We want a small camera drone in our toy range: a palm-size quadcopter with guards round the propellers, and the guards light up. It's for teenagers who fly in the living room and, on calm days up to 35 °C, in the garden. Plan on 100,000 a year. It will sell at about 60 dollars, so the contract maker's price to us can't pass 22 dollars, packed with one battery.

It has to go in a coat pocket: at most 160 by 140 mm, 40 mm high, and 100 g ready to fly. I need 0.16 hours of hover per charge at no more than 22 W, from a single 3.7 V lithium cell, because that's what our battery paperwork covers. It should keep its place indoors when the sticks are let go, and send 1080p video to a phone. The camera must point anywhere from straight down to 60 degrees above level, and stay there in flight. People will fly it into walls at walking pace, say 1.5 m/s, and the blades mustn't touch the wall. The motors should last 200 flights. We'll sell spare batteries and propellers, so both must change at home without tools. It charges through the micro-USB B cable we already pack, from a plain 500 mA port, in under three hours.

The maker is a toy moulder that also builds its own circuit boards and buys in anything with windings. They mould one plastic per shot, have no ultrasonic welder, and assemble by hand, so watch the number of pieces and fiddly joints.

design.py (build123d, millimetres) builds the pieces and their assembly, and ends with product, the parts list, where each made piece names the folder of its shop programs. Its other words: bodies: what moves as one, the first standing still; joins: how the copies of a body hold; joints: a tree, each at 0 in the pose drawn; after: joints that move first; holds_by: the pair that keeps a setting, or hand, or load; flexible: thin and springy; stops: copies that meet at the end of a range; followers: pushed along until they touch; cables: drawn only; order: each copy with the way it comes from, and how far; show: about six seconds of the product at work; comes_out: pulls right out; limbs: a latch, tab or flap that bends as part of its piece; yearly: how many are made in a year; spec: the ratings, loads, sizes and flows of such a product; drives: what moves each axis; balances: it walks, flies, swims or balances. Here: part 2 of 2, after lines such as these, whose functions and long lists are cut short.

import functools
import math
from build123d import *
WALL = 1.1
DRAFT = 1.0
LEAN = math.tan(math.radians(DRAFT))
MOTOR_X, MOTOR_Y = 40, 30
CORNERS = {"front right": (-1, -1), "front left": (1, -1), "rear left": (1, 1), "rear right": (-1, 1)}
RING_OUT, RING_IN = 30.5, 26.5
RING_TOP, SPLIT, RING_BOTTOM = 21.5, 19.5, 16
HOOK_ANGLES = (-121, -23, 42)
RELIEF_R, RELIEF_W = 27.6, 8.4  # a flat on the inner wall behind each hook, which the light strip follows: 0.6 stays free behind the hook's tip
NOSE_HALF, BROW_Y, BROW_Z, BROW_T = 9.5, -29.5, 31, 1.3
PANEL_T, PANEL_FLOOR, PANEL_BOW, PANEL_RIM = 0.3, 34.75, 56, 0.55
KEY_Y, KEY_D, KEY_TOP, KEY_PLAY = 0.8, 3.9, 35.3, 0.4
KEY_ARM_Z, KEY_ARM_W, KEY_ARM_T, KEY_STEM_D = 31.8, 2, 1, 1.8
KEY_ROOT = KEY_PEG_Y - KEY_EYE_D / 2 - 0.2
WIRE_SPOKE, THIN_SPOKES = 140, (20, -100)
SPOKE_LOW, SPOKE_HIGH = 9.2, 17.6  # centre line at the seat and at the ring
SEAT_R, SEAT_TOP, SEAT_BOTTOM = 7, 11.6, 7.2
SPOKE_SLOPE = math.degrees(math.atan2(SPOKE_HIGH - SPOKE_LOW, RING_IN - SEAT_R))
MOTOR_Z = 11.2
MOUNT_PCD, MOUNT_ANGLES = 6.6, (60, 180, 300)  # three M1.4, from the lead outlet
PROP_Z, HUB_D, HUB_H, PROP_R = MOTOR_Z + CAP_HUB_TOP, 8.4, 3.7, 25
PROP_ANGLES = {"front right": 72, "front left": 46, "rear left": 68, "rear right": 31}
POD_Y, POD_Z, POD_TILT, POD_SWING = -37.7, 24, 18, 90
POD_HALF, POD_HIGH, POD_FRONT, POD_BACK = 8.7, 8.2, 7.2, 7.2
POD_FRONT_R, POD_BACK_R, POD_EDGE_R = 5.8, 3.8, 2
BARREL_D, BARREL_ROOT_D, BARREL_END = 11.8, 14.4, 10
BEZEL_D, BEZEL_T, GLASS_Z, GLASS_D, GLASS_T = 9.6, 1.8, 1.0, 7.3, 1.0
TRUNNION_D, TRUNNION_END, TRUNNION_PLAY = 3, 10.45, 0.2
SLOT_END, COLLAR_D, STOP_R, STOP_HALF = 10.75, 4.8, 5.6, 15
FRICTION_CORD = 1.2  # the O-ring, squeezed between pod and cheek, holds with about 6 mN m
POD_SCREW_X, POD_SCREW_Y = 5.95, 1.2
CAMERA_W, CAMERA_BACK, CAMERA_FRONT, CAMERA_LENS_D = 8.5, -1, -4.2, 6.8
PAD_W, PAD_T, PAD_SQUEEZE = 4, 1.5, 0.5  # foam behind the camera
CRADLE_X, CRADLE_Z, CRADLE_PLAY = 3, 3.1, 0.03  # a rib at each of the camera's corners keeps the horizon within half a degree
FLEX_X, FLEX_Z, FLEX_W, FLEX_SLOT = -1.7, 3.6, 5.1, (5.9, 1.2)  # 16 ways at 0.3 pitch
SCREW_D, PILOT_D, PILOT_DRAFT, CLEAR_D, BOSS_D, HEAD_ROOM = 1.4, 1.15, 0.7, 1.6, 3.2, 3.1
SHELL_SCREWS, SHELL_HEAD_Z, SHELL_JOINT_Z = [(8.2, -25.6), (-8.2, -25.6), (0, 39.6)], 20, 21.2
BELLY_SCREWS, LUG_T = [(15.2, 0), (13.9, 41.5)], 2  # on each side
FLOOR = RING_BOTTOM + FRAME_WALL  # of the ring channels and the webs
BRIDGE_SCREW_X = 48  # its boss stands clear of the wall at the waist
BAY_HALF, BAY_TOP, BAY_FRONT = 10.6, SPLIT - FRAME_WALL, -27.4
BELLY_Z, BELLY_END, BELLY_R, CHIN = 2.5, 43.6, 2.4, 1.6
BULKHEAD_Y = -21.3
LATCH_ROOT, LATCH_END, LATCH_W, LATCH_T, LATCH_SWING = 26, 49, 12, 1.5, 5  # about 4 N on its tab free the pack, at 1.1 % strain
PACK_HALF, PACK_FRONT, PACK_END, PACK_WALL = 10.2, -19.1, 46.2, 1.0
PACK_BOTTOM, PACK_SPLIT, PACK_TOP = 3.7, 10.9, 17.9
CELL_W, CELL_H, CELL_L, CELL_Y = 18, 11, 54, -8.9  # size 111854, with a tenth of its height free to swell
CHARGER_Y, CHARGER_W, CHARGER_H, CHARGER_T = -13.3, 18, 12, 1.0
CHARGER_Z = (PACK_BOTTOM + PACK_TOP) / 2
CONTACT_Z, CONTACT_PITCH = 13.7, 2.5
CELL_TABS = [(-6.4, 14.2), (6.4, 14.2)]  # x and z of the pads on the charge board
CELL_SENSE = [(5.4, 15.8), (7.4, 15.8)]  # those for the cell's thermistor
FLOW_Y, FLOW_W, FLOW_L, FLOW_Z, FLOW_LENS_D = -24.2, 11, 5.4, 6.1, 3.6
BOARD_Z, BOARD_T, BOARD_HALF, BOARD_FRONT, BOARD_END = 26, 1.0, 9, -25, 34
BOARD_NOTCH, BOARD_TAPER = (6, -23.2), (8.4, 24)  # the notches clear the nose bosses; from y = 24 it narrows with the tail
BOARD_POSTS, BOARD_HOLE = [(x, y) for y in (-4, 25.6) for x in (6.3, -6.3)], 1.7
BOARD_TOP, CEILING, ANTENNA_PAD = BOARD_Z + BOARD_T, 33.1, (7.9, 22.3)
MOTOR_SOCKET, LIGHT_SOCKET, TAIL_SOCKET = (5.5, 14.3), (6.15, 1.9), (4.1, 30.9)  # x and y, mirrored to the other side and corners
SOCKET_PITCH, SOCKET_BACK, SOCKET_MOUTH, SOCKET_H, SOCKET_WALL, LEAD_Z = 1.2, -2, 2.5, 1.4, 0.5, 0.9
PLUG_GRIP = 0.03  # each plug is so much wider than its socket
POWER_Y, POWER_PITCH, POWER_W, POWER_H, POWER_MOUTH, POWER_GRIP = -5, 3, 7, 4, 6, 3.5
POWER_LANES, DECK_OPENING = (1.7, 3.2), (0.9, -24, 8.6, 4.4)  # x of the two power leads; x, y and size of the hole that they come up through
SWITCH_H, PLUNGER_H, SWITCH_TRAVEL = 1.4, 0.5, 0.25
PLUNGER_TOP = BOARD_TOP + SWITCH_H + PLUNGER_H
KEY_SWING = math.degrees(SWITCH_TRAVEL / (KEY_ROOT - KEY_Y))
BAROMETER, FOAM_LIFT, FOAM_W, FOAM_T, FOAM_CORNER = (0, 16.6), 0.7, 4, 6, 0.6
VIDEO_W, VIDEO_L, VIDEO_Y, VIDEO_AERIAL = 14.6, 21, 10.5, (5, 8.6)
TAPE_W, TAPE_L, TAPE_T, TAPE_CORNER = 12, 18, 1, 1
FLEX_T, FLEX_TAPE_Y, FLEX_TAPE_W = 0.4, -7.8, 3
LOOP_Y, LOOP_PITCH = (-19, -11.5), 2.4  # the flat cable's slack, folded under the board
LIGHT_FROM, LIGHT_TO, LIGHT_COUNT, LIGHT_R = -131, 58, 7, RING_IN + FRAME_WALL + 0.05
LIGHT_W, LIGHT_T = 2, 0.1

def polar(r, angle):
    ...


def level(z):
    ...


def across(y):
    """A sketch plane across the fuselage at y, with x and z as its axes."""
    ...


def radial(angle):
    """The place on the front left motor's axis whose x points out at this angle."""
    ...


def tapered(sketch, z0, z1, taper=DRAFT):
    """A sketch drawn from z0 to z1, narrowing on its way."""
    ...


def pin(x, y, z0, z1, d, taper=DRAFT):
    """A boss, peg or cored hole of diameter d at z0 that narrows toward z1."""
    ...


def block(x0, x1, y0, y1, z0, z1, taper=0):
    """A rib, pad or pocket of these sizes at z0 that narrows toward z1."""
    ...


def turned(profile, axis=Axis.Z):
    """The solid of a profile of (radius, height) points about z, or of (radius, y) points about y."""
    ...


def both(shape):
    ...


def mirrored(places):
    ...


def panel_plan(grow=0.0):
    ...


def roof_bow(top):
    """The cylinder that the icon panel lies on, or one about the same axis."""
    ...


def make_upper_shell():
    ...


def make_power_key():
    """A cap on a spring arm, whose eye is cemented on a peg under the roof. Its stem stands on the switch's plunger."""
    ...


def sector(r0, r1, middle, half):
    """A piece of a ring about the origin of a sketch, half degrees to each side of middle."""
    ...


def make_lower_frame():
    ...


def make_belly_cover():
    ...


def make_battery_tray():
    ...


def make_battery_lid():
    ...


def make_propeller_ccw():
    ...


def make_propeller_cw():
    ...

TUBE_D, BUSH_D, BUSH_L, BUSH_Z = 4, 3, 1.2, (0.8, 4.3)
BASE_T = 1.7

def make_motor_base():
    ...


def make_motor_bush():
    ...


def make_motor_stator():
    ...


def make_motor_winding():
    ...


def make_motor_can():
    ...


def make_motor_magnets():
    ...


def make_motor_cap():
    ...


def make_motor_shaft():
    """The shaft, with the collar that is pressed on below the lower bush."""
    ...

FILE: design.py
# ======================================================================== camera pod
def pod_half(way, wall=0.0):
    """The front (-1) or rear (1) half of the pod's block; with a wall, its hollow."""
    deep, corner = (POD_FRONT, POD_FRONT_R) if way < 0 else (POD_BACK, POD_BACK_R)
    deep, high, half = deep - wall, POD_HIGH - wall, POD_HALF - wall
    with BuildPart() as part:
        with BuildSketch(Plane.YZ) as side:
            Polygon(*[(way * y, z) for y, z in ((-wall, -high), (deep, deep * LEAN - high), (deep, high - deep * LEAN), (-wall, high))][::way], align=None)
            fillet(side.vertices().filter_by(lambda v: way * v.X > 1), corner - wall)
        extrude(amount=POD_HALF + 1, both=True)
        with BuildSketch(level(-10)):
            Polygon(*[(x, way * y) for x, y in ((half + 2 * LEAN, -2), (half - 10 * LEAN, 10), (10 * LEAN - half, 10), (-half - 2 * LEAN, -2))][::way], align=None)
        extrude(amount=20, mode=Mode.INTERSECT)
        fillet(part.edges().filter_by(lambda e: abs(e.center().X) > half - 0.5 and way * e.center().Y > 0.2 - wall), POD_EDGE_R - wall)
    return part.part


def along_y(x, z, y0, y1, d, taper=DRAFT):
    """A boss or cored hole in the pod, of diameter d at y0, that narrows toward y1."""
    return pin(x, -z, y0, y1, d, taper).rotate(Axis.X, -90)


def pod_pivot(way):
    """This half's share of the trunnions, and of the collar and the stop lug on the right one"""
    side, gap = Plane.YZ.offset(0.5 - POD_HALF), NOSE_HALF - POD_HALF + 0.5
    with BuildPart() as part:
        with BuildSketch(side):
            Circle(COLLAR_D / 2)
        extrude(amount=-gap)
        with BuildSketch(side):
            add(sector(2, STOP_R, 90, 180 - POD_SWING - STOP_HALF))
        extrude(amount=0.15 - gap)
        with BuildSketch(side):
            Circle(TRUNNION_D / 2)
        journal = extrude(amount=POD_HALF - 0.5 - TRUNNION_END)
        mirror(journal, Plane.YZ)
        add(block(-15, 15, *sorted((0, -way * 10)), -10, 10), mode=Mode.SUBTRACT)
    return part.part


@functools.cache
def make_pod_front():
    half, rib_end = CAMERA_W / 2 + CRADLE_PLAY, CAMERA_BACK - 0.6
    with BuildPart() as part:
        add(pod_half(-1))
        with BuildSketch(Plane.XY):  # the lens barrel, flaring into the block
            with BuildLine():
                flare = ThreePointArc((BARREL_ROOT_D / 2, -4), (BARREL_D / 2 + 0.4, -7), (BARREL_D / 2, 0.4 - BARREL_END))
                Polyline(flare @ 1, (BARREL_D / 2 - 0.4, -BARREL_END), (0, -BARREL_END), (0, -4), flare @ 0)
            make_face()
        revolve(axis=Axis.Y)
        add(pod_half(-1, WALL), mode=Mode.SUBTRACT)
        add(pod_pivot(-1))

        # four ribs that seat the camera and keep it square, with a lead-in, and the screw bosses beside it
        ribs = [block(x - 0.65, x + 0.65, *sorted((way * CRADLE_Z, way * POD_HIGH)), -POD_FRONT, rib_end, 0.5).rotate(Axis.X, -90) for x in (CRADLE_X, -CRADLE_X) for way in (1, -1)]
        add([feature & pod_half(-1, WALL / 2) for feature in ribs + both(along_y(POD_SCREW_X, 0, -POD_FRONT, 0, BOSS_D + 0.1, 0.5))])
        with BuildSketch(Plane.YZ):
            side = [(CAMERA_FRONT, half), (rib_end - 0.6, half), (rib_end, half + 0.35)]
            Polygon(*[(y, -z) for y, z in side], *side[::-1], align=None)
        extrude(amount=4, both=True, mode=Mode.SUBTRACT)
        add(both(along_y(POD_SCREW_X, 0, 0, -4.5, PILOT_D, PILOT_DRAFT)), mode=Mode.SUBTRACT)
        add(along_y(0, 0, 0, -BARREL_END, CAMERA_LENS_D + 0.5), mode=Mode.SUBTRACT)
        add(along_y(0, 0, -BARREL_END, BEZEL_T - BARREL_END, BEZEL_D + 0.18, 0), mode=Mode.SUBTRACT)
    return part.part


@functools.cache
def make_pod_rear():
    with BuildPart() as part:
        add(pod_half(1))
        add(pod_half(1, WALL), mode=Mode.SUBTRACT)
        add(pod_pivot(1))

        # sunk screws, a post that presses the camera's pad, lips that locate the front half, and the slot for the flat cable
        add([tube & pod_half(1, WALL / 2) for tube in both(along_y(POD_SCREW_X, 0, POD_BACK, 0, HEAD_ROOM + 2.2, 0.5))])
        add(along_y(0, 0, POD_BACK - WALL / 2, CAMERA_BACK + PAD_T - PAD_SQUEEZE, 2.6))
        for way in (1, -1):
            add(block(-1.6, 1.6, -POD_HIGH, WALL + 1.2 - POD_HIGH, POD_BACK, 0, 0.5).rotate(Axis.X, -90).rotate(Axis.Y, 90 - 90 * way) & pod_half(1, WALL / 2))
            add(block(-1.5, 1.5, -1, 0, *sorted((way * (POD_HIGH - WALL - 1.1), way * (POD_HIGH - WALL - 0.1)))))
        add(both(along_y(POD_SCREW_X, 0, POD_BACK + 1, POD_SCREW_Y, HEAD_ROOM + 0.05, 0.5)), mode=Mode.SUBTRACT)
        add(both(along_y(POD_SCREW_X, 0, 0, POD_SCREW_Y, CLEAR_D, 0)), mode=Mode.SUBTRACT)
        wide, high = FLEX_SLOT
        add(block(FLEX_X - wide / 2, FLEX_X + wide / 2, POD_BACK - 3, POD_BACK + 1, FLEX_Z - high / 2, FLEX_Z + high / 2), mode=Mode.SUBTRACT)
    return part.part


def make_lens_bezel():
    """Its back is at z = 0, and it looks along +z."""
    with BuildPart() as part:
        add(turned([(2, 0), (BEZEL_D / 2 - 0.2, 0), (BEZEL_D / 2, 0.2), (BEZEL_D / 2, BEZEL_T + 0.1), (BEZEL_D / 2 - 0.2, BEZEL_T + 0.3), (GLASS_D / 2 + 0.3, BEZEL_T + 0.3),
                    (GLASS_D / 2 + 0.08, BEZEL_T + 0.1), (GLASS_D / 2 + 0.08, GLASS_Z), (2.6, GLASS_Z), (2, 0.5)]))
    return part.part


def make_lens_window():
    """A dome, hollowed so that it has no power and leaves the camera in focus."""
    clear_r, rise, hollow = 2.95, 0.45, 0.3
    with BuildPart() as part:
        with BuildSketch(Plane.XZ):
            with BuildLine():
                Line((0, GLASS_T + rise), (0, hollow))
                TangentArc((0, hollow), (clear_r, 0), tangent=(1, 0))
                Polyline((clear_r, 0), (GLASS_D / 2, 0), (GLASS_D / 2, GLASS_T))
                TangentArc((0, GLASS_T + rise), (GLASS_D / 2, GLASS_T), tangent=(1, 0))
            make_face()
        revolve(axis=Axis.Z)
    return part.part


def make_camera():
    with BuildPart() as part:
        add(block(-CAMERA_W / 2, CAMERA_W / 2, CAMERA_FRONT, CAMERA_BACK, -CAMERA_W / 2, CAMERA_W / 2))
        front = BEZEL_T - BARREL_END + 0.3
        add(turned([(0, CAMERA_FRONT), (CAMERA_LENS_D / 2, CAMERA_FRONT), (CAMERA_LENS_D / 2, front + 0.3), (CAMERA_LENS_D / 2 - 0.3, front), (1.6, front), (0.8, front + 0.5), (0, front + 0.3)], Axis.Y))
    return part.part


def make_camera_pad():
    """Squeezed by a third, it holds the camera on its ribs"""
    with BuildPart() as part:
        with BuildSketch():
            RectangleRounded(PAD_W, PAD_W, FOAM_CORNER)
        extrude(amount=PAD_T)
    return part.part


def make_cable_sleeve():
    """Glued on the flat cable and in the pod's slot, it takes the cable's pull"""
    with BuildPart() as part:
        with BuildSketch(across(POD_BACK)):
            with Locations((FLEX_X, FLEX_Z)):
                RectangleRounded(*[size - 0.05 for size in FLEX_SLOT], 0.3)
                Rectangle(FLEX_W, FLEX_T, mode=Mode.SUBTRACT)
        extrude(amount=2.5)
    return part.part


def make_friction_ring():
    with BuildPart() as part:
        Torus((TRUNNION_D + FRICTION_CORD) / 2, FRICTION_CORD / 2)
    return part.part


# ======================================================================== panel, boards and what lies round them
def make_icon_panel():
    with BuildPart() as part:
        add(tapered(panel_plan(), CEILING, 37, 0))
        add(roof_bow(PANEL_FLOOR + PANEL_T), mode=Mode.INTERSECT)
        add(roof_bow(PANEL_FLOOR), mode=Mode.SUBTRACT)
    return part.part


def board_outline():
    notch_x, notch_y = BOARD_NOTCH
    side = [(notch_x, BOARD_FRONT), (notch_x, notch_y), (BOARD_HALF, notch_y), (BOARD_HALF, BOARD_TAPER[1]), (BOARD_TAPER[0], BOARD_END)]
    with BuildSketch() as outline:
        Polygon(*side, *[(-x, y) for x, y in side[::-1]], align=None)
        fillet(outline.vertices().filter_by(lambda v: abs(v.Y - BOARD_TAPER[1]) > 1), 0.8)
    return outline.sketch


def make_flight_board():
    with BuildPart() as part:
        with BuildSketch():
            add(board_outline())
            with Locations(*BOARD_POSTS):
                Circle(BOARD_HOLE / 2, mode=Mode.SUBTRACT)
        extrude(amount=BOARD_T)
    return part.part


def charger_outline():
    with BuildSketch() as outline:
        RectangleRounded(CHARGER_W, CHARGER_H, 1)
    return outline.sketch


def make_charge_board():
    with BuildPart() as part:
        extrude(charger_outline(), amount=CHARGER_T)
    return part.part


def make_power_switch():
    with BuildPart() as part:
        add(block(-2.1, 2.1, -1.4, 1.4, 0, SWITCH_H))
        add(pin(0, 0, SWITCH_H, 0.5 - SWITCH_TRAVEL, 1.7, 0), mode=Mode.SUBTRACT)
    return part.part


def make_switch_plunger():
    with BuildPart() as part:
        add(pin(0, 0, 0.5, SWITCH_H + PLUNGER_H, 1.6, 0))
    return part.part


def plug_body(ways, grip=0.0):
    """The housing of a lead's plug, as it lies in its socket, and wider by its grip. The rib on its back is off centre, and keys it."""
    half = ways * SOCKET_PITCH / 2 + 0.35
    with BuildPart() as part:
        add(block(SOCKET_BACK + 0.9, SOCKET_MOUTH - SOCKET_WALL, -half - grip / 2, half + grip / 2, 0.3, SOCKET_H + 0.2))
        add(block(SOCKET_BACK + SOCKET_WALL, SOCKET_BACK + 0.9, half - 1.4, half - 0.6, 0.3, SOCKET_H + 0.2))
    return part.part


def make_lead_socket(ways):
    """A top-entry socket at 1.2 pitch. It stands on the board at z = 0, and the leads leave toward +x"""
    half = ways * SOCKET_PITCH / 2
    with BuildPart() as part:
        add(block(SOCKET_BACK, SOCKET_MOUTH, -half - 0.9, half + 0.9, 0, SOCKET_H))
        add(plug_body(ways), mode=Mode.SUBTRACT)
        add(block(0, SOCKET_MOUTH, 0.15 - half, half - 0.15, LEAD_Z - 0.45, SOCKET_H), mode=Mode.SUBTRACT)
    return part.part


def make_lead_plug(ways):
    with BuildPart() as part:
        add(plug_body(ways, PLUG_GRIP))
        chamfer(part.faces().sort_by(Axis.Z)[0].edges(), 0.15)
    return part.part


def power_section(inset):
    """The section of the power plug's nose, or of its socket; the two cut corners are the key."""
    with BuildSketch() as section:
        with Locations((0, POWER_H / 2)):
            Rectangle(POWER_W - 2 * inset, POWER_H - 2 * inset)
        chamfer(section.vertices().group_by(Axis.Y)[-1], 1 - inset / 2)
    return section.sketch


def make_power_socket():
    """It lies on the board at z = 0, with its two pins at y = 0 and its mouth toward -y"""
    with BuildPart() as part:
        with BuildSketch(across(-POWER_MOUTH)):
            add(power_section(0))
        extrude(amount=-POWER_MOUTH - 1.3)
        with BuildSketch(across(-POWER_MOUTH)):
            add(power_section(SOCKET_WALL))
        extrude(amount=1.5 - POWER_MOUTH, mode=Mode.SUBTRACT)
    return part.part


def make_power_plug():
    with BuildPart() as part:
        with BuildSketch(across(-POWER_MOUTH)):
            add(power_section(SOCKET_WALL - PLUG_GRIP / 2))
        extrude(amount=1.7 - POWER_MOUTH)
        chamfer(part.faces().sort_by(Axis.Y)[-1].edges(), 0.3)
        with BuildSketch(across(-POWER_MOUTH)):
            add(power_section(0.3))
        extrude(amount=POWER_GRIP)
    return part.part


def make_flex_tape():
    """A strip that holds the camera's flat cable down on the deck"""
    with BuildPart() as part:
        with BuildSketch(Plane.XZ):
            for lift, mode in ((0.1, Mode.ADD), (0, Mode.SUBTRACT)):
                side = [(FLEX_W / 2 + 3, -0.1), (FLEX_W / 2 + 3, lift), (FLEX_W / 2 + 0.9, lift), (FLEX_W / 2 + 0.1, FLEX_T + lift)]
                Polygon(*side, *[(-x, z) for x, z in side[::-1]], align=None, mode=mode)
        extrude(amount=FLEX_TAPE_W / 2, both=True)
    return part.part


def make_barometer_foam():
    """Stuck under the roof, and squeezed onto the barometer"""
    with BuildPart() as part:
        with BuildSketch():
            RectangleRounded(FOAM_W, FOAM_W, FOAM_CORNER)
        extrude(amount=FOAM_T)
    return part.part


def make_foam_tape():
    with BuildPart() as part:
        with BuildSketch():
            RectangleRounded(TAPE_W, TAPE_L, TAPE_CORNER)
        extrude(amount=TAPE_T)
    return part.part


def make_video_module():
    """A board with its screening can, the socket for the camera's flat cable and the antenna's socket"""
    with BuildPart() as part:
        add(block(-VIDEO_W / 2, VIDEO_W / 2, -VIDEO_L / 2, VIDEO_L / 2, 0, 0.8))
        add(block(-6.3, 6.3, -5.5, 6.5, 0.8, 2.6))
        add(block(FLEX_X - 3.5, FLEX_X + 3.5, -VIDEO_L / 2 + 0.3, -VIDEO_L / 2 + 3.5, 0.8, 1.9))
        add(block(-6.3, -2.1, 7.5, VIDEO_L / 2 - 0.2, 0.8, 2.3))
        add(pin(*VIDEO_AERIAL, 0.8, 2, 2, 0))
    return part.part


def make_flow_module():
    """A board with the sensor's lens looking down"""
    with BuildPart() as part:
        add(block(-FLOW_W / 2, FLOW_W / 2, -FLOW_L / 2, FLOW_L / 2, 0, 0.8))
        add(block(-2.3, 2.3, -1.9, 2.7, 0, -1.6))
        add(pin(0, 0.4, -1.6, BELLY_Z + 0.2 - FLOW_Z, FLOW_LENS_D, 0))
        add(block(1.5, 5, -1.2, 1.8, 0.8, 2.2))
    return part.part


def strip_face(lift):
    """All within the wall that the front left light strip is stuck on, and lift further out."""
    with BuildSketch() as plan:
        Circle(LIGHT_R + lift)
        with Locations([Rot(0, 0, angle) * Pos(RELIEF_R + 0.05 + lift, 0) for angle in HOOK_ANGLES]):
            Rectangle(1, RELIEF_W, align=(Align.MIN, Align.CENTER), mode=Mode.SUBTRACT)
    return plan.sketch


def make_light_string():
    """A flexible strip that stands in the ring's channel, its lamps facing out. It is the same either way up"""
    span = LIGHT_TO - LIGHT_FROM
    with BuildPart() as part:
        with BuildSketch():
            add(strip_face(LIGHT_T))
            add(strip_face(0), mode=Mode.SUBTRACT)
            add(sector(RING_IN, RING_OUT, LIGHT_FROM + span / 2, span / 2 + 3), mode=Mode.INTERSECT)
        extrude(amount=LIGHT_W / 2, both=True)
        with PolarLocations(LIGHT_R + 0.3, LIGHT_COUNT, LIGHT_FROM, span, endpoint=True):
            Box(0.5, 1.6, 0.8)
    return part.part


def make_cell():
    """A pouch cell with its sealed end toward the charge board"""
    with BuildPart() as part:
        with BuildSketch(across(0)):
            RectangleRounded(CELL_W, CELL_H, 2.5)
        extrude(amount=-CELL_L)
        fillet(part.faces().sort_by(Axis.Y)[-1].edges(), 1)
        add(block(-7.4, 7.4, -1.2, 0, 3.4, 4.6))
    return part.part


def make_battery_socket():
    """The pack's half of the three-blade connector; it stands on the charge board at z = 0"""
    with BuildPart() as part:
        high = CHARGER_Y - CHARGER_T - PACK_FRONT - 0.1
        add(block(-4.2, 4.2, -2.1, 2.1, 0, high))
        for x in (-CONTACT_PITCH, 0, CONTACT_PITCH):
            add([block(x - 0.35, x + 0.35, -1.6, 1.6, 1, high), block(x - 0.8, x + 0.8, -1.9, 1.9, high, high - 0.7, 33)], mode=Mode.SUBTRACT)
    return part.part


def make_battery_plug():
    """The aircraft's half, with a neck that slides into the bulkhead"""
    low, top = CONTACT_Z - 2.3, BAY_TOP - 0.05
    with BuildPart() as part:
        add(block(-4.4, 4.4, BULKHEAD_Y - 3.8, BULKHEAD_Y - 0.08, low - 0.6, RING_BOTTOM))
        add(block(-3.45, 3.45, BULKHEAD_Y - 0.1, BULKHEAD_Y + WALL + 0.1, low, top))
        add(block(-4.4, 4.4, BULKHEAD_Y + WALL + 0.08, PACK_FRONT - 0.3, low - 0.6, top))
        add([block(x - 0.3, x + 0.3, PACK_FRONT - 0.4, PACK_FRONT + 3.4, CONTACT_Z - 1.2, CONTACT_Z + 1.2) for x in (-CONTACT_PITCH, 0, CONTACT_PITCH)])
    return part.part


def make_tapping_screw(length):
    """Pan head with a cross recess; the origin is under the head."""
    with BuildPart() as part:
        add(turned([(0, -length), (0.15, -length), (SCREW_D / 2, 1.1 - length), (SCREW_D / 2, 0), (1.35, 0), (1.35, 0.65), (0.95, 1.15), (0, 1.15)]))
        with Locations((0, 0, 1.15)):
            Box(1.5, 0.35, 1.2, mode=Mode.SUBTRACT)
            Box(0.35, 1.5, 1.2, mode=Mode.SUBTRACT)
    return part.part


def make_motor_screw():
    """M1.4 x 3 to JCIS 10-70: pan head of 2.5 with a cross recess."""
    with BuildPart() as part:
        add(turned([(0, -3), (SCREW_D / 2, -3), (SCREW_D / 2, 0), (1.25, 0), (1.25, 0.55), (1, 0.8), (0, 0.8)]))
        with Locations((0, 0, 0.8)):
            Box(1.5, 0.35, 1, mode=Mode.SUBTRACT)
            Box(0.35, 1.5, 1, mode=Mode.SUBTRACT)
    return part.part


# ======================================================================== places
def heading(corner, angle):
    """An angle of the front left ring, as it lies in the ring at this corner."""
    sx, sy = CORNERS[corner]
    x, y = polar(1, angle)
    return math.degrees(math.atan2(-sy * y, sx * x))


def on_axis(corner, z, angle):
    sx, sy = CORNERS[corner]
    return Location((sx * MOTOR_X, sy * MOTOR_Y, z), (0, 0, angle))


MOTORS = [on_axis(corner, MOTOR_Z, heading(corner, WIRE_SPOKE)) for corner in CORNERS]
PROPS = {corner: on_axis(corner, PROP_Z, PROP_ANGLES[corner]) for corner in CORNERS}
POD = Location((0, POD_Y, POD_Z), (-POD_TILT, 0, 0))
BEZEL = POD * Location((0, BEZEL_T - BARREL_END, 0), (90, 0, 0))
CHARGER = Location((0, CHARGER_Y, CHARGER_Z), (90, 0, 0))
FROM_BELOW = Rot(180, 0, 0)
MOTOR_SOCKETS = {corner: Location((sx * MOTOR_SOCKET[0], sy * MOTOR_SOCKET[1], BOARD_TOP), (0, 0, 90 - 90 * sx)) for corner, (sx, sy) in CORNERS.items()}
LIGHT_SOCKETS = {sx: Location((sx * LIGHT_SOCKET[0], LIGHT_SOCKET[1], BOARD_TOP), (0, 0, 90 - 90 * sx)) for sx in (1, -1)}
TAIL_SOCKETS = {name: Location((sx * TAIL_SOCKET[0], TAIL_SOCKET[1], BOARD_TOP), (0, 0, 90)) for name, sx in (("video", -1), ("flow", 1))}

if __name__ == "__main__":
    base, bush, stator, winding = make_motor_base(), make_motor_bush(), make_motor_stator(), make_motor_winding()
    can, magnets, cap, shaft = make_motor_can(), make_motor_magnets(), make_motor_cap(), make_motor_shaft()
    motor_screw, lights = make_motor_screw(), make_light_string()
    motor_socket, motor_plug, signal_socket, signal_plug = make_lead_socket(3), make_lead_plug(3), make_lead_socket(4), make_lead_plug(4)
    light_socket, light_plug = make_lead_socket(2), make_lead_plug(2)
    short_screw, long_screw, belly_screw = make_tapping_screw(4), make_tapping_screw(5), make_tapping_screw(6)
    assembly = Compound(children=[
        Location() * make_lower_frame(),  # Lower frame-1
        Location() * make_upper_shell(),  # Upper shell-1
        Location() * make_belly_cover(),  # Belly cover-1
        Location() * make_icon_panel(),  # Icon panel-1
        Location() * make_power_key(),  # Power key-1
        *[place * base for place in MOTORS],  # Motor base
        *[place * Pos(0, 0, z) * bush for place in MOTORS for z in BUSH_Z],  # Motor bush
        *[place * stator for place in MOTORS],  # Motor stator
        *[place * winding for place in MOTORS],  # Motor winding
        *[place * can for place in MOTORS],  # Motor can
        *[place * magnets for place in MOTORS],  # Motor magnets
        *[place * cap for place in MOTORS],  # Motor cap
        *[place * shaft for place in MOTORS],  # Motor shaft
        *[place * Pos(*polar(MOUNT_PCD / 2, angle), -1.4) * FROM_BELOW * motor_screw for place in MOTORS for angle in MOUNT_ANGLES],  # Motor screw
        *[PROPS[corner] * make_propeller_ccw() for corner in ("front right", "rear left")],  # Propeller CCW
        *[PROPS[corner] * make_propeller_cw() for corner in ("front left", "rear right")],  # Propeller CW
        *[on_axis(corner, FLOOR + LIGHT_W / 2, heading(corner, 0)) * Rot(90 + 90 * sx * sy, 0, 0) * lights for corner, (sx, sy) in CORNERS.items()],  # Light string
        POD * make_pod_front(),  # Pod front-1
        POD * make_pod_rear(),  # Pod rear-1
        POD * make_camera(),  # Camera-1
        POD * Location((0, CAMERA_BACK, 0), (-90, 0, 0)) * make_camera_pad(),  # Camera pad-1
        POD * make_cable_sleeve(),  # Cable sleeve-1
        BEZEL * make_lens_bezel(),  # Lens bezel-1
        BEZEL * Pos(0, 0, GLASS_Z) * make_lens_window(),  # Lens window-1
        POD * Location(((POD_HALF + NOSE_HALF) / 2, 0, 0), (0, 90, 0)) * make_friction_ring(),  # Friction ring-1
        Pos(0, 0, BOARD_Z) * make_flight_board(),  # Flight board-1
        Pos(0, KEY_Y, BOARD_TOP) * make_power_switch(),  # Power switch-1
        Pos(0, KEY_Y, BOARD_TOP) * make_switch_plunger(),  # Switch plunger-1
        Pos(*BAROMETER, BOARD_TOP + FOAM_LIFT) * make_barometer_foam(),  # Barometer foam-1
        *[place * motor_socket for place in MOTOR_SOCKETS.values()],  # Motor socket
        *[place * motor_plug for place in MOTOR_SOCKETS.values()],  # Motor plug
        *[place * light_socket for place in LIGHT_SOCKETS.values()],  # Light socket
        *[place * light_plug for place in LIGHT_SOCKETS.values()],  # Light plug
        *[place * signal_socket for place in TAIL_SOCKETS.values()],  # Signal socket
        *[place * signal_plug for place in TAIL_SOCKETS.values()],  # Signal plug
        Pos(0, POWER_Y, BOARD_TOP) * make_power_socket(),  # Power socket-1
        Pos(0, POWER_Y, BOARD_TOP) * make_power_plug(),  # Power plug-1
        Pos(0, VIDEO_Y, SPLIT) * make_foam_tape(),  # Foam tape-1
        Pos(0, VIDEO_Y, SPLIT + TAPE_T) * make_video_module(),  # Video module-1
        Pos(FLEX_X, FLEX_TAPE_Y, SPLIT) * make_flex_tape(),  # Cable tape-1
        Pos(0, FLOW_Y, FLOW_Z) * make_flow_module(),  # Flow module-1
        Location() * make_battery_plug(),  # Battery plug-1
        Location() * make_battery_tray(),  # Battery tray-1
        Location() * make_battery_lid(),  # Battery lid-1
        Pos(0, CELL_Y, PACK_BOTTOM + PACK_WALL + CELL_H / 2) * make_cell(),  # Cell-1
        CHARGER * make_charge_board(),  # Charge board-1
        CHARGER * Pos(0, CONTACT_Z - CHARGER_Z, CHARGER_T) * make_battery_socket(),  # Battery socket-1
        *[Pos(x, y, RING_BOTTOM) * FROM_BELOW * short_screw for x, y in mirrored([(BRIDGE_SCREW_X, 0)])],  # Short screw
        *[Pos(x, y, SHELL_HEAD_Z) * FROM_BELOW * long_screw for x, y in SHELL_SCREWS],  # Long screw
        *[Pos(x, y, RING_BOTTOM - LUG_T) * FROM_BELOW * long_screw for x, y in mirrored(BELLY_SCREWS[1:])],  # Long screw
        *[POD * Location((x, POD_SCREW_Y, 0), (-90, 0, 0)) * long_screw for x in (POD_SCREW_X, -POD_SCREW_X)],  # Long screw
        *[Pos(x, y, BOARD_TOP) * long_screw for x, y in BOARD_POSTS],  # Long screw
        *[Pos(x, y, RING_BOTTOM - LUG_T) * FROM_BELOW * belly_screw for x, y in mirrored(BELLY_SCREWS[:1])],  # Belly screw
    ])


# ======================================================================== wiring
def wire(d, colour, *points):
    """points: (place, direction) on the frame, or (body, place, direction)."""
    return {"d": d, "finish": f"{colour} plastic", "through": [[p[0] if len(p) == 3 else "frame", list(p[-2]), list(p[-1])] for p in points]}


def at_corner(corner, points):
    """A way through the front left quarter, mirrored to this corner."""
    sx, sy = CORNERS[corner]
    return [tuple((sx * x, -sy * y, z) for x, y, z in point) for point in points]


def in_ring(angle, r, aside, z, out, along, up):
    """A point in the front left ring, and a direction: outward, anticlockwise and upward."""
    place = radial(angle)
    return tuple((place * Pos(r, aside, z)).position), tuple((Rot(0, 0, angle) * Pos(out, along, up)).position)


def over_edge(x, y, radius):
    """A lead's way up past the left edge of the board, and round into the plug of the socket at x."""
    z, turn = BOARD_TOP + LEAD_Z, x + SOCKET_MOUTH - 0.15
    return [((turn + radius, y, z - radius), UP), ((turn, y, z), (-1, 0, 0)), ((x + SOCKET_MOUTH - SOCKET_WALL, y, z), (-1, 0, 0))]


def motor_lead(corner, k):
    aside, rise = (k - 1) * 0.75, math.tan(math.radians(SPOKE_SLOPE))
    on_spoke = lambda r: in_ring(WIRE_SPOKE, r, aside, SPOKE_LOW + (r - SEAT_R) * rise, 1, 0, rise)
    x, y = MOTOR_SOCKET[0], -MOTOR_SOCKET[1] - (k - 1) * SOCKET_PITCH
    return wire(0.7, ("black", "red", "blue")[::math.prod(CORNERS[corner])][k], *at_corner(corner, [
        in_ring(WIRE_SPOKE, 3.1, aside, MOTOR_Z + BASE_T, 0, 0, -1), in_ring(WIRE_SPOKE, 3.1, aside, MOTOR_Z - 0.1, 0, 0, -1), in_ring(WIRE_SPOKE, 5.4, aside, SPOKE_LOW - 0.45, 1, 0, 0),
        on_spoke(8.5), on_spoke(RING_IN + 2), ((12.3, -10.6 - 1.1 * k, 21), (-1, -0.6, 0.7)), *over_edge(x, y, 2.1)]))

def light_lead(corner, k):
    """The like leads of a side's two strings are crimped together in one way of their plug."""
    d, r, z, (sx, sy) = 0.45, LIGHT_R + 0.35, FLOOR + 0.6 + 0.8 * k, CORNERS[corner]
    y = -sy * (LIGHT_SOCKET[1] + sx * (k - 0.5) * SOCKET_PITCH) - d / 2
    lane = (4.6 - 0.8 * k) if sy > 0 else (2.8 - 0.6 * k)
    return wire(d, ("red", "black")[k], *at_corner(corner, [
        in_ring(LIGHT_TO + 2, r, 0, z, 0, 1, 0), in_ring(75, r, 0, z, 0, 1, 0), in_ring(90, r, 0, z, 0, 1, 0), in_ring(104, r, 0, z, 0, 1, 0),
        ((17, -lane, FLOOR + 2), (-1, 0, 0.25)), ((12.5, -lane, 20.7), (-1, 0, 0.6)), ((9.7 + 1.1 * k, (y - lane) / 2, 23.4), (-0.3, (y + lane) / 4, 1)),
        *over_edge(LIGHT_SOCKET[0], y, 1.4)]))


def power_lead(colour, lane, x):
    """20 AWG, from the battery plug up through the deck and round the board's front edge to the power plug."""
    y, z, radius = BOARD_FRONT + 2.6, BOARD_TOP + POWER_H / 2, 4.2
    return wire(1.4, colour, ((lane, -23.4, RING_BOTTOM), UP), ((lane, y - radius, z + 0.3 - radius), UP), ((lane, y, z + 0.3), AFT), ((x, POWER_Y - POWER_MOUTH - POWER_GRIP, z), AFT))


def in_pod(place, way):
    return "pod", tuple((POD * Pos(*place)).position), tuple((Rot(-POD_TILT, 0, 0) * Pos(*way)).position)


def camera_flex(x):
    """A strand of the flat cable. Its fold pays out 15 mm as the pod tilts."""
    deck, (front, back), r = SPLIT + FLEX_T / 2, LOOP_Y, LOOP_PITCH / 2
    fold = [(back, 4, AFT), (back + r, 3, DOWN), (back, 2, FORE), (front, 2, FORE), (front - r, 1, DOWN), (front, 0, AFT)]
    return wire(FLEX_T, "#b8741a", in_pod((x, CAMERA_BACK, FLEX_Z), AFT), in_pod((x, POD_BACK, FLEX_Z), AFT), ((x, BOARD_FRONT + 1, deck + 4 * r), AFT),
                *[((x, y, deck + k * r), way) for y, k, way in fold], ((x, FLEX_TAPE_Y - FLEX_TAPE_W / 2, deck), AFT), ((x, FLEX_TAPE_Y + FLEX_TAPE_W / 2, deck), AFT),
                ((x, VIDEO_Y - VIDEO_L / 2 + 0.3, SPLIT + TAPE_T + 1.3), AFT))


def from_socket(side, *onward):
    """A four-core lead from a plug at the board's tail, turning down and forward under the board between the posts."""
    x, y, z, radius = side * TAIL_SOCKET[0], TAIL_SOCKET[1] + SOCKET_MOUTH, BOARD_TOP + LEAD_Z, 2.7
    return wire(0.9, "white", ((x, y - SOCKET_WALL, z), AFT), ((x, y, z), AFT), ((x, y + radius, z - radius), DOWN), ((x, y, z - 2 * radius), FORE),
                ((side * 3.6, BOARD_POSTS[-1][1], 23), FORE), *onward)


def aerials():
    """Two quarter-wave wires: the radio's lies along the inside of the roof, the video module's on the deck."""
    (pad_x, pad_y), (x, y), z = ANTENNA_PAD, VIDEO_AERIAL, BOARD_TOP + 2.8
    return [wire(0.5, "grey", ((pad_x, pad_y, BOARD_TOP), UP), ((pad_x + 0.3, pad_y - 3, z), FORE), ((pad_x + 0.3, pad_y - 29, z), FORE)),
            wire(0.8, "grey", ((x + 1, VIDEO_Y + y, SPLIT + TAPE_T + 1.6), (1, 0.3, 0)), ((9.5, VIDEO_Y + y + 5, SPLIT + 1.5), (0, 1, -0.2)), ((9, 40, SPLIT + 0.45), AFT))]


def cell_lead(d, colour, x, z):
    return wire(d, colour, ("battery", (x, CELL_Y - 1.2, CELL_TABS[0][1]), FORE), ("battery", (x, CHARGER_Y, z), FORE))


# ======================================================================== product
def copies(name, *numbers):
    return [f"{name}-{n}" for n in numbers]


def moulded(folder, material, finish):
    return {"folder": folder, "material": material, "finish": finish}


def motor_part(material, finish, grams, **more):
    return {"bought": "brushless outrunner motor 1003, 11000 KV, 0.25 ohm, 3.7 V 3.6 A, shaft 1.5 with knurled end", "material": material, "finish": finish, "grams": grams, **more}


def connector(name, grams):
    return {"bought": name, "material": "PA6", "finish": "black plastic", "grams": grams}


def motor_copies(n, turning):
    if turning:
        return [f"Motor {part}-{n}" for part in ("can", "magnets", "cap", "shaft")]
    return [f"Motor {part}-{n}" for part in ("base", "stator", "winding")] + copies("Motor bush", 2 * n - 1, 2 * n)


def put(names, way, travel):
    return {"put": names, "from": list(way), "travel": travel}


WHITE, BLACK = "#e6e6e4 plastic", "#232325 plastic"
TACT_SWITCH = "tact switch 4.2 x 2.8 x 1.9, surface mount, 12 V 50 mA"
UP, DOWN, AFT, FORE = (0, 0, 1), (0, 0, -1), (0, 1, 0), (0, -1, 0)
LENS_WAY = (0, -math.cos(math.radians(POD_TILT)), math.sin(math.radians(POD_TILT)))
POD_REAR_WAY = tuple(-v for v in LENS_WAY)
PROPELLERS = dict(zip(CORNERS, ("Propeller CCW-1", "Propeller CW-1", "Propeller CCW-2", "Propeller CW-2")))
SPIN = {f"{corner} rotor": 1 if "CCW" in name else -1 for corner, name in PROPELLERS.items()}
ROTORS = list(enumerate(CORNERS, 1))
SOCKETS = [*copies("Motor socket", 1, 2, 3, 4), *copies("Light socket", 1, 2), *copies("Signal socket", 1, 2), "Power socket-1"]
TILT_UP, TILT_DOWN = POD_TILT - POD_SWING, POD_TILT + POD_SWING

product = {
    "name": "Mini camera quadcopter with lit guard rings",
    "yearly": 100000,
    "pieces": {
        "Lower frame": moulded("lower_frame", "ABS", WHITE),
        "Upper shell": moulded("upper_shell", "ABS", WHITE),
        "Belly cover": moulded("belly_cover", "ABS", WHITE),
        "Icon panel": {"folder": "icon_panel", "material": "PC", "finish": BLACK},
        "Power key": moulded("power_key", "ABS", WHITE),
        "Propeller CCW": moulded("propeller_ccw", "PA6", BLACK),
        "Propeller CW": moulded("propeller_cw", "PA6", BLACK),
        "Pod front": moulded("pod_front", "ABS", WHITE),
        "Pod rear": moulded("pod_rear", "ABS", WHITE),
        "Lens bezel": moulded("lens_bezel", "ABS", "black plastic"),
        "Lens window": moulded("lens_window", "acrylic", "clear"),
        "Battery tray": moulded("battery_tray", "ABS", WHITE),
        "Battery lid": moulded("battery_lid", "ABS", WHITE),
        "Flight board": {"folder": "flight_board", "material": "FR4", "finish": "black plastic"},
        "Charge board": {"folder": "charge_board", "material": "FR4", "finish": "green plastic"},
        "Barometer foam": {"folder": "barometer_foam", "material": "foam", "finish": "black foam"},
        "Camera pad": {"folder": "camera_pad", "material": "foam", "finish": "grey foam"},
        "Foam tape": {"folder": "foam_tape", "material": "foam", "finish": "grey foam"},
        "Motor base": motor_part("aluminium 6061-T6", "black paint", 0.41, threads=[
            {"male": False, "d": SCREW_D, "pitch": 0.3, "from": [*polar(MOUNT_PCD / 2, a), 0], "to": [*polar(MOUNT_PCD / 2, a), BASE_T]} for a in MOUNT_ANGLES]),
        "Motor bush": motor_part("sintered bronze", "bronze", 0.05),
        "Motor stator": motor_part("electrical steel M270-35A", "blackened steel", 0.7),
        "Motor winding": motor_part("copper", "copper", 0.55),
        "Motor can": motor_part("steel DC01", "chrome", 0.8),
        "Motor magnets": motor_part("neodymium", "nickel", 0.41),
        "Motor cap": motor_part("aluminium 6061-T6", "black paint", 0.24),
        "Motor shaft": motor_part("stainless steel 420", "stainless steel", 0.17),
        "Light string": {"bought": "flexible LED strip, 7 blue LEDs with resistors, 3.3 V 35 mA, wired in pairs to one plug", "material": "PET", "finish": "#5a6cff plastic", "grams": 0.15, "flexible": True},
        "Camera": {"bought": "camera module 1080p, 8.5 x 8.5, 3.3 V 0.2 W, with 16-way flat cable", "material": "PC", "finish": "black plastic", "grams": 0.8},
        "Video module": {"bought": "Wi-Fi video module 2.4 GHz, 3.3 V 0.9 W", "material": "FR4", "finish": "nickel", "grams": 1.8},
        "Flow module": {"bought": "optical flow sensor module, 3.3 V 0.06 W", "material": "FR4", "finish": "black plastic", "grams": 0.4},
        "Power switch": {"bought": TACT_SWITCH, "material": "PA6", "finish": "stainless steel", "grams": 0.04},
        "Switch plunger": {"bought": TACT_SWITCH, "material": "PA6", "finish": "black plastic", "grams": 0.01},
        "Cable tape": {"bought": "polyimide adhesive tape, 3 wide", "material": "PET", "finish": "#c8861e plastic", "grams": 0.01, "flexible": True},
        "Cable sleeve": {"bought": "PVC sleeving, bore 3.5, wall 0.35, cut 2.5 long", "material": "PVC", "finish": "black plastic", "grams": 0.01},
        "Cell": {"bought": "lithium polymer pouch cell 111854, 3.7 V, 1100 mAh, 15 C, with 10k thermistor", "material": "aluminium", "finish": "aluminium", "grams": 24},
        "Battery socket": connector("battery socket, 3 blades at 2.5 pitch, 15 A, 20 A peak", 0.4),
        "Battery plug": connector("battery plug, 3 blades at 2.5 pitch, 15 A, 20 A peak, with two leads", 0.6),
        "Power socket": connector("keyed power socket, 2 poles at 3 pitch, right angle, 15 A, 20 A peak", 0.3),
        "Power plug": connector("keyed power plug, 2 poles at 3 pitch, 15 A, 20 A peak", 0.3),
        "Motor socket": connector("keyed top-entry socket, 3 ways at 1.2 pitch, surface mount, 5 A", 0.04),
        "Motor plug": connector("keyed crimp plug, 3 ways at 1.2 pitch, 5 A", 0.03),
        "Light socket": connector("keyed top-entry socket, 2 ways at 1.2 pitch, surface mount, 2 A", 0.03),
        "Light plug": connector("keyed crimp plug, 2 ways at 1.2 pitch, 2 A", 0.02),
        "Signal socket": connector("keyed top-entry socket, 4 ways at 1.2 pitch, surface mount, 2 A", 0.05),
        "Signal plug": connector("keyed crimp plug, 4 ways at 1.2 pitch, 2 A", 0.04),
        "Friction ring": {"bought": "ORING 3x1.2", "material": "silicone", "finish": "black rubber"},
        "Motor screw": {"bought": "pan head screw JCIS 10-70 M1.4 x 3, stainless, with locking patch", "material": "stainless steel 304", "finish": "stainless steel", "grams": 0.06,
                        "threads": [{"male": True, "d": SCREW_D, "pitch": 0.3, "from": [0, 0, 0], "to": [0, 0, -3]}]},
        "Short screw": {"bought": "TAPPING 1.4x4"},
        "Long screw": {"bought": "TAPPING 1.4x5"},
        "Belly screw": {"bought": "TAPPING 1.4x6"},
    },
    "bodies": {
        "frame": ["Lower frame-1"],
        **{f"{corner} rotor": [*motor_copies(n, True), PROPELLERS[corner]] for n, corner in ROTORS},
        "pod": ["Pod front-1", "Pod rear-1", "Camera-1", "Camera pad-1", "Cable sleeve-1", "Lens bezel-1", "Lens window-1", "Friction ring-1", *copies("Long screw", 6, 7)],
        "battery": ["Battery tray-1", "Battery lid-1", "Cell-1", "Charge board-1", "Battery socket-1"],
        "key": ["Switch plunger-1"],
    },
    "joins": [
        ["Upper shell-1", "Lower frame-1", "snap"],
        ["Icon panel-1", "Upper shell-1", "glue"],
        *[[PROPELLERS[corner], f"Motor shaft-{n}", "press"] for n, corner in ROTORS],
        *[[f"Light string-{n}", "Lower frame-1", "glue"] for n, corner in ROTORS],
        ["Lens bezel-1", "Pod front-1", "glue"],
        ["Lens window-1", "Lens bezel-1", "glue"],
        ["Camera pad-1", "Camera-1", "glue"],
        ["Cable sleeve-1", "Pod rear-1", "glue"],
        ["Power switch-1", "Flight board-1", "solder"],
        *[[socket, "Flight board-1", "solder"] for socket in SOCKETS],
        *[[socket.replace("socket", "plug"), socket, "press"] for socket in SOCKETS],
        ["Power key-1", "Upper shell-1", "glue"],
        ["Barometer foam-1", "Upper shell-1", "glue"],
        ["Foam tape-1", "Lower frame-1", "glue"],
        ["Video module-1", "Foam tape-1", "glue"],
        ["Cable tape-1", "Lower frame-1", "glue"],
        ["Flow module-1", "Belly cover-1", "glue"],
        ["Battery socket-1", "Charge board-1", "solder"],
        ["Cell-1", "Battery tray-1", "glue"],
        ["Battery lid-1", "Battery tray-1", "glue"],
    ],
    "joints": [
        *[{"name": f"{corner} rotor", "type": "hinge", "on": "frame", "moves": f"{corner} rotor", "at": [sx * MOTOR_X, sy * MOTOR_Y, MOTOR_Z + 3], "axis": [0, 0, 1]} for corner, (sx, sy) in CORNERS.items()],
        {"name": "camera tilt", "type": "hinge", "on": "frame", "moves": "pod", "at": [0, POD_Y, POD_Z], "axis": [1, 0, 0], "range": [TILT_UP, TILT_DOWN], "holds_by": ["Friction ring-1", "Upper shell-1"]},
        # The window in the belly's tongue holds the square back of the tray's tooth, 0.8 deep at least, until its tab is pressed down.
        {"name": "battery slide", "type": "slide", "on": "frame", "moves": "battery", "at": [0, 0, CHARGER_Z], "axis": [0, 1, 0], "range": [0, 70], "comes_out": True,
         "after": {"latch": -LATCH_SWING}, "holds_by": ["Belly cover-1", "Battery tray-1"]},
        {"name": "power key", "type": "slide", "on": "frame", "moves": "key", "at": [0, KEY_Y, PLUNGER_TOP], "axis": [0, 0, 1], "range": [-SWITCH_TRAVEL, 0]},
    ],
    "limbs": [
        {"name": "latch", "of": "Belly cover-1", "box": [[-LATCH_W / 2 - 0.3, LATCH_ROOT + 1, BELLY_Z - 1], [LATCH_W / 2 + 0.3, LATCH_END + 0.5, BELLY_Z + WALL + 0.05]],
         "at": [0, LATCH_ROOT + 1, BELLY_Z + WALL - LATCH_T / 2], "axis": [1, 0, 0], "range": [-LATCH_SWING, 0]},
        {"name": "key arm", "of": "Power key-1", "box": [[-KEY_D, KEY_Y - KEY_D, PLUNGER_TOP - 1], [KEY_D, KEY_ROOT, KEY_TOP + 1]],
         "at": [0, KEY_ROOT, KEY_ARM_Z + KEY_ARM_T / 2], "axis": [1, 0, 0], "range": [0, KEY_SWING]},
    ],
    "followers": [{"joint": "power key", "between": ["Switch plunger-1", "key arm"], "toward": 1}],
    "stops": [
        {"joint": "camera tilt", "at": TILT_UP, "between": ["Pod rear-1", "Lower frame-1"]},
        {"joint": "camera tilt", "at": TILT_DOWN, "between": ["Pod front-1", "Lower frame-1"]},
        {"joint": "battery slide", "at": 0, "between": ["Battery tray-1", "Belly cover-1"]},
    ],
    # The propellers have a thrust coefficient of 0.28 and a torque coefficient of 0.04. 11000 KV gives 0.87 mN m an ampere, through 0.3 ohm with leads and switches.
    # The aircraft hovers at 19,000 rpm, 1.5 mN m and 2 A a motor. At full throttle a full cell sags to 3.5 V: 26,000 rpm, 2.9 mN m, 3.6 A, and 41 g a rotor,
    "drives": [{"joint": f"{corner} rotor", "by": [f"Motor stator-{n}", f"Motor magnets-{n}"], "rated": 0.002, "peak": 0.0029, "speed": 156000, "brake": False} for n, corner in ROTORS],
    "balances": True,
    # Rails:  CELL, 3.7 V, 6 A in hover and 15 A at most: cell > fuse and protection on the charge board (it opens at 18.5 A or 85 C) > blades > two leads > power plug.
    #         The third blade is not wired.
    #         VBAT: CELL behind the flight board's main switch, which closes softly, for the drivers, their bridges and the converter.
    #         +3V3, 0.62 A: a buck-boost converter, which holds it down to 2.4 V, for processor, sensors, radio, video and lights.
    # Motors: each has a driver and three half bridges on the flight board (VBAT, 3.6 A), and three leads under its wide spoke to a 5 A plug. No brakes or encoders.
    # Lights: each ring's string has two leads through the web, to one two-way plug a side and a low-side switch (+3V3, 35 mA).
    # Camera: flat cable to the video module, which has a four-core lead and plug to the flight board (+3V3, 0.33 A, serial line).
    # Flow sensor: four-core lead and plug to the flight board (+3V3, 20 mA, serial line). Inertial sensor, barometer and radio are on the board.
    # Stop:   the power key toggles a latch that opens the main switch, without the processor: drivers and bridges go dead. The key's switch carries 0.06 mA.
    "cables": [
        *[motor_lead(corner, k) for corner in CORNERS for k in range(3)],
        *[light_lead(corner, k) for corner in CORNERS for k in range(2)],
        power_lead("red", POWER_LANES[0], -POWER_PITCH / 2), power_lead("black", POWER_LANES[1], POWER_PITCH / 2),
        *[camera_flex(FLEX_X + (FLEX_W - FLEX_T) * k / 12) for k in range(-6, 7)],
        from_socket(-1, ((-3.6, VIDEO_Y + VIDEO_L / 2 - 0.2, SPLIT + TAPE_T + 1.6), FORE)),
        from_socket(1, ((3.4, 18, 23.9), FORE), ((3.4, 0, 23.9), FORE), ((3.6, -8, 23), (0, -1, -0.1)), ((4.5, -20.4, 22), FORE), ((4.55, -23.6, 18.8), DOWN),
                    ((5.2, -23.6, 15.5), DOWN), ((5.2, -23.6, 11.4), DOWN), ((4, -23.6, FLOW_Z + 2.2), (-0.5, 0, -1))),
        *[cell_lead(1.2, colour, *pad) for colour, pad in zip(("red", "black"), CELL_TABS)],
        *[cell_lead(0.3, "yellow", *pad) for pad in CELL_SENSE],
        *aerials(),
    ],
    "order": [
        {"put": ["Lower frame-1"]},
        *[put(motor_copies(n, False) + motor_copies(n, True), UP, 20) for n, corner in ROTORS],
        put(copies("Motor screw", *range(1, 13)), DOWN, 15),
        put(copies("Light string", 1, 2, 3, 4), UP, 10),
        # The belly is fitted out on the bench, and the plugs of its two leads pass up through the deck as it goes on.
        {"group": "belly", "steps": [{"put": ["Belly cover-1"]}, put(["Flow module-1"], UP, 16), put(["Battery plug-1"], UP, 10)]},
        put(["@belly"], DOWN, 22),
        put(copies("Long screw", 4, 5), DOWN, 22),
        put(["Foam tape-1"], UP, 12),
        put(["Video module-1"], UP, 12),
        {"group": "camera pod", "steps": [{"put": ["Pod front-1"]}, put(["Camera-1"], POD_REAR_WAY, 12), put(["Camera pad-1"], POD_REAR_WAY, 6),
                                          put(["Pod rear-1"], POD_REAR_WAY, 10), put(copies("Long screw", 6, 7), POD_REAR_WAY, 14), put(["Cable sleeve-1"], POD_REAR_WAY, 5),
                                          put(["Lens bezel-1"], LENS_WAY, 6), put(["Lens window-1"], LENS_WAY, 5), put(["Friction ring-1"], (1, 0, 0), 5)]},
        put(["@camera pod"], UP, 20),
        # On the open deck the camera's flat cable is plugged into the video module, folded and taped down.
        put(["Cable tape-1"], UP, 12),
        {"group": "flight controller", "steps": [{"put": ["Flight board-1"]}, put(["Power switch-1", "Switch plunger-1"], UP, 6), put(SOCKETS, UP, 6)]},
        put(["@flight controller"], UP, 12),
        put(copies("Long screw", 8, 9, 10, 11), UP, 12),
        put(["Power plug-1"], FORE, 5),
        put(copies("Motor plug", 1, 2, 3, 4) + copies("Light plug", 1, 2) + copies("Signal plug", 1, 2), UP, 5),
        {"group": "roof", "steps": [{"put": ["Upper shell-1"]}, put(["Power key-1"], DOWN, 21), put(["Barometer foam-1"], DOWN, 21)]},
        put(["@roof"], UP, 25),
        put(copies("Long screw", 1, 2, 3) + copies("Short screw", 1, 2) + copies("Belly screw", 1, 2), DOWN, 25),
        put(["Icon panel-1"], UP, 5),
        put(list(PROPELLERS.values()), UP, 12),
        {"group": "charger", "steps": [{"put": ["Charge board-1"]}, put(["Battery socket-1"], (0, -1, 0), 6)]},
        {"group": "battery pack", "steps": [{"put": ["Battery tray-1"]}, put(["Cell-1"], UP, 12), put(["@charger"], UP, 12), put(["Battery lid-1"], UP, 12)]},
        put(["@battery pack"], AFT, 70),
    ],
    "show": [
        {"move": {"camera tilt": TILT_DOWN}, "seconds": 1},
        {"move": {"camera tilt": 0}, "seconds": 0.8},
        {"move": {"key arm": KEY_SWING}, "seconds": 0.3},
        {"move": {"key arm": 0}, "seconds": 0.2},
        {"light": True, "seconds": 0.3},
        {"move": {name: way * 720 for name, way in SPIN.items()}, "seconds": 1.2},
        {"move": {name: way * 3960 for name, way in SPIN.items()}, "seconds": 2.6, "steady": True},
    ],
    "spec": {"size": [140, 120, None], "grams": 90, "volts": 3.7, "watts": 22, "run_hours": 0.16},
}
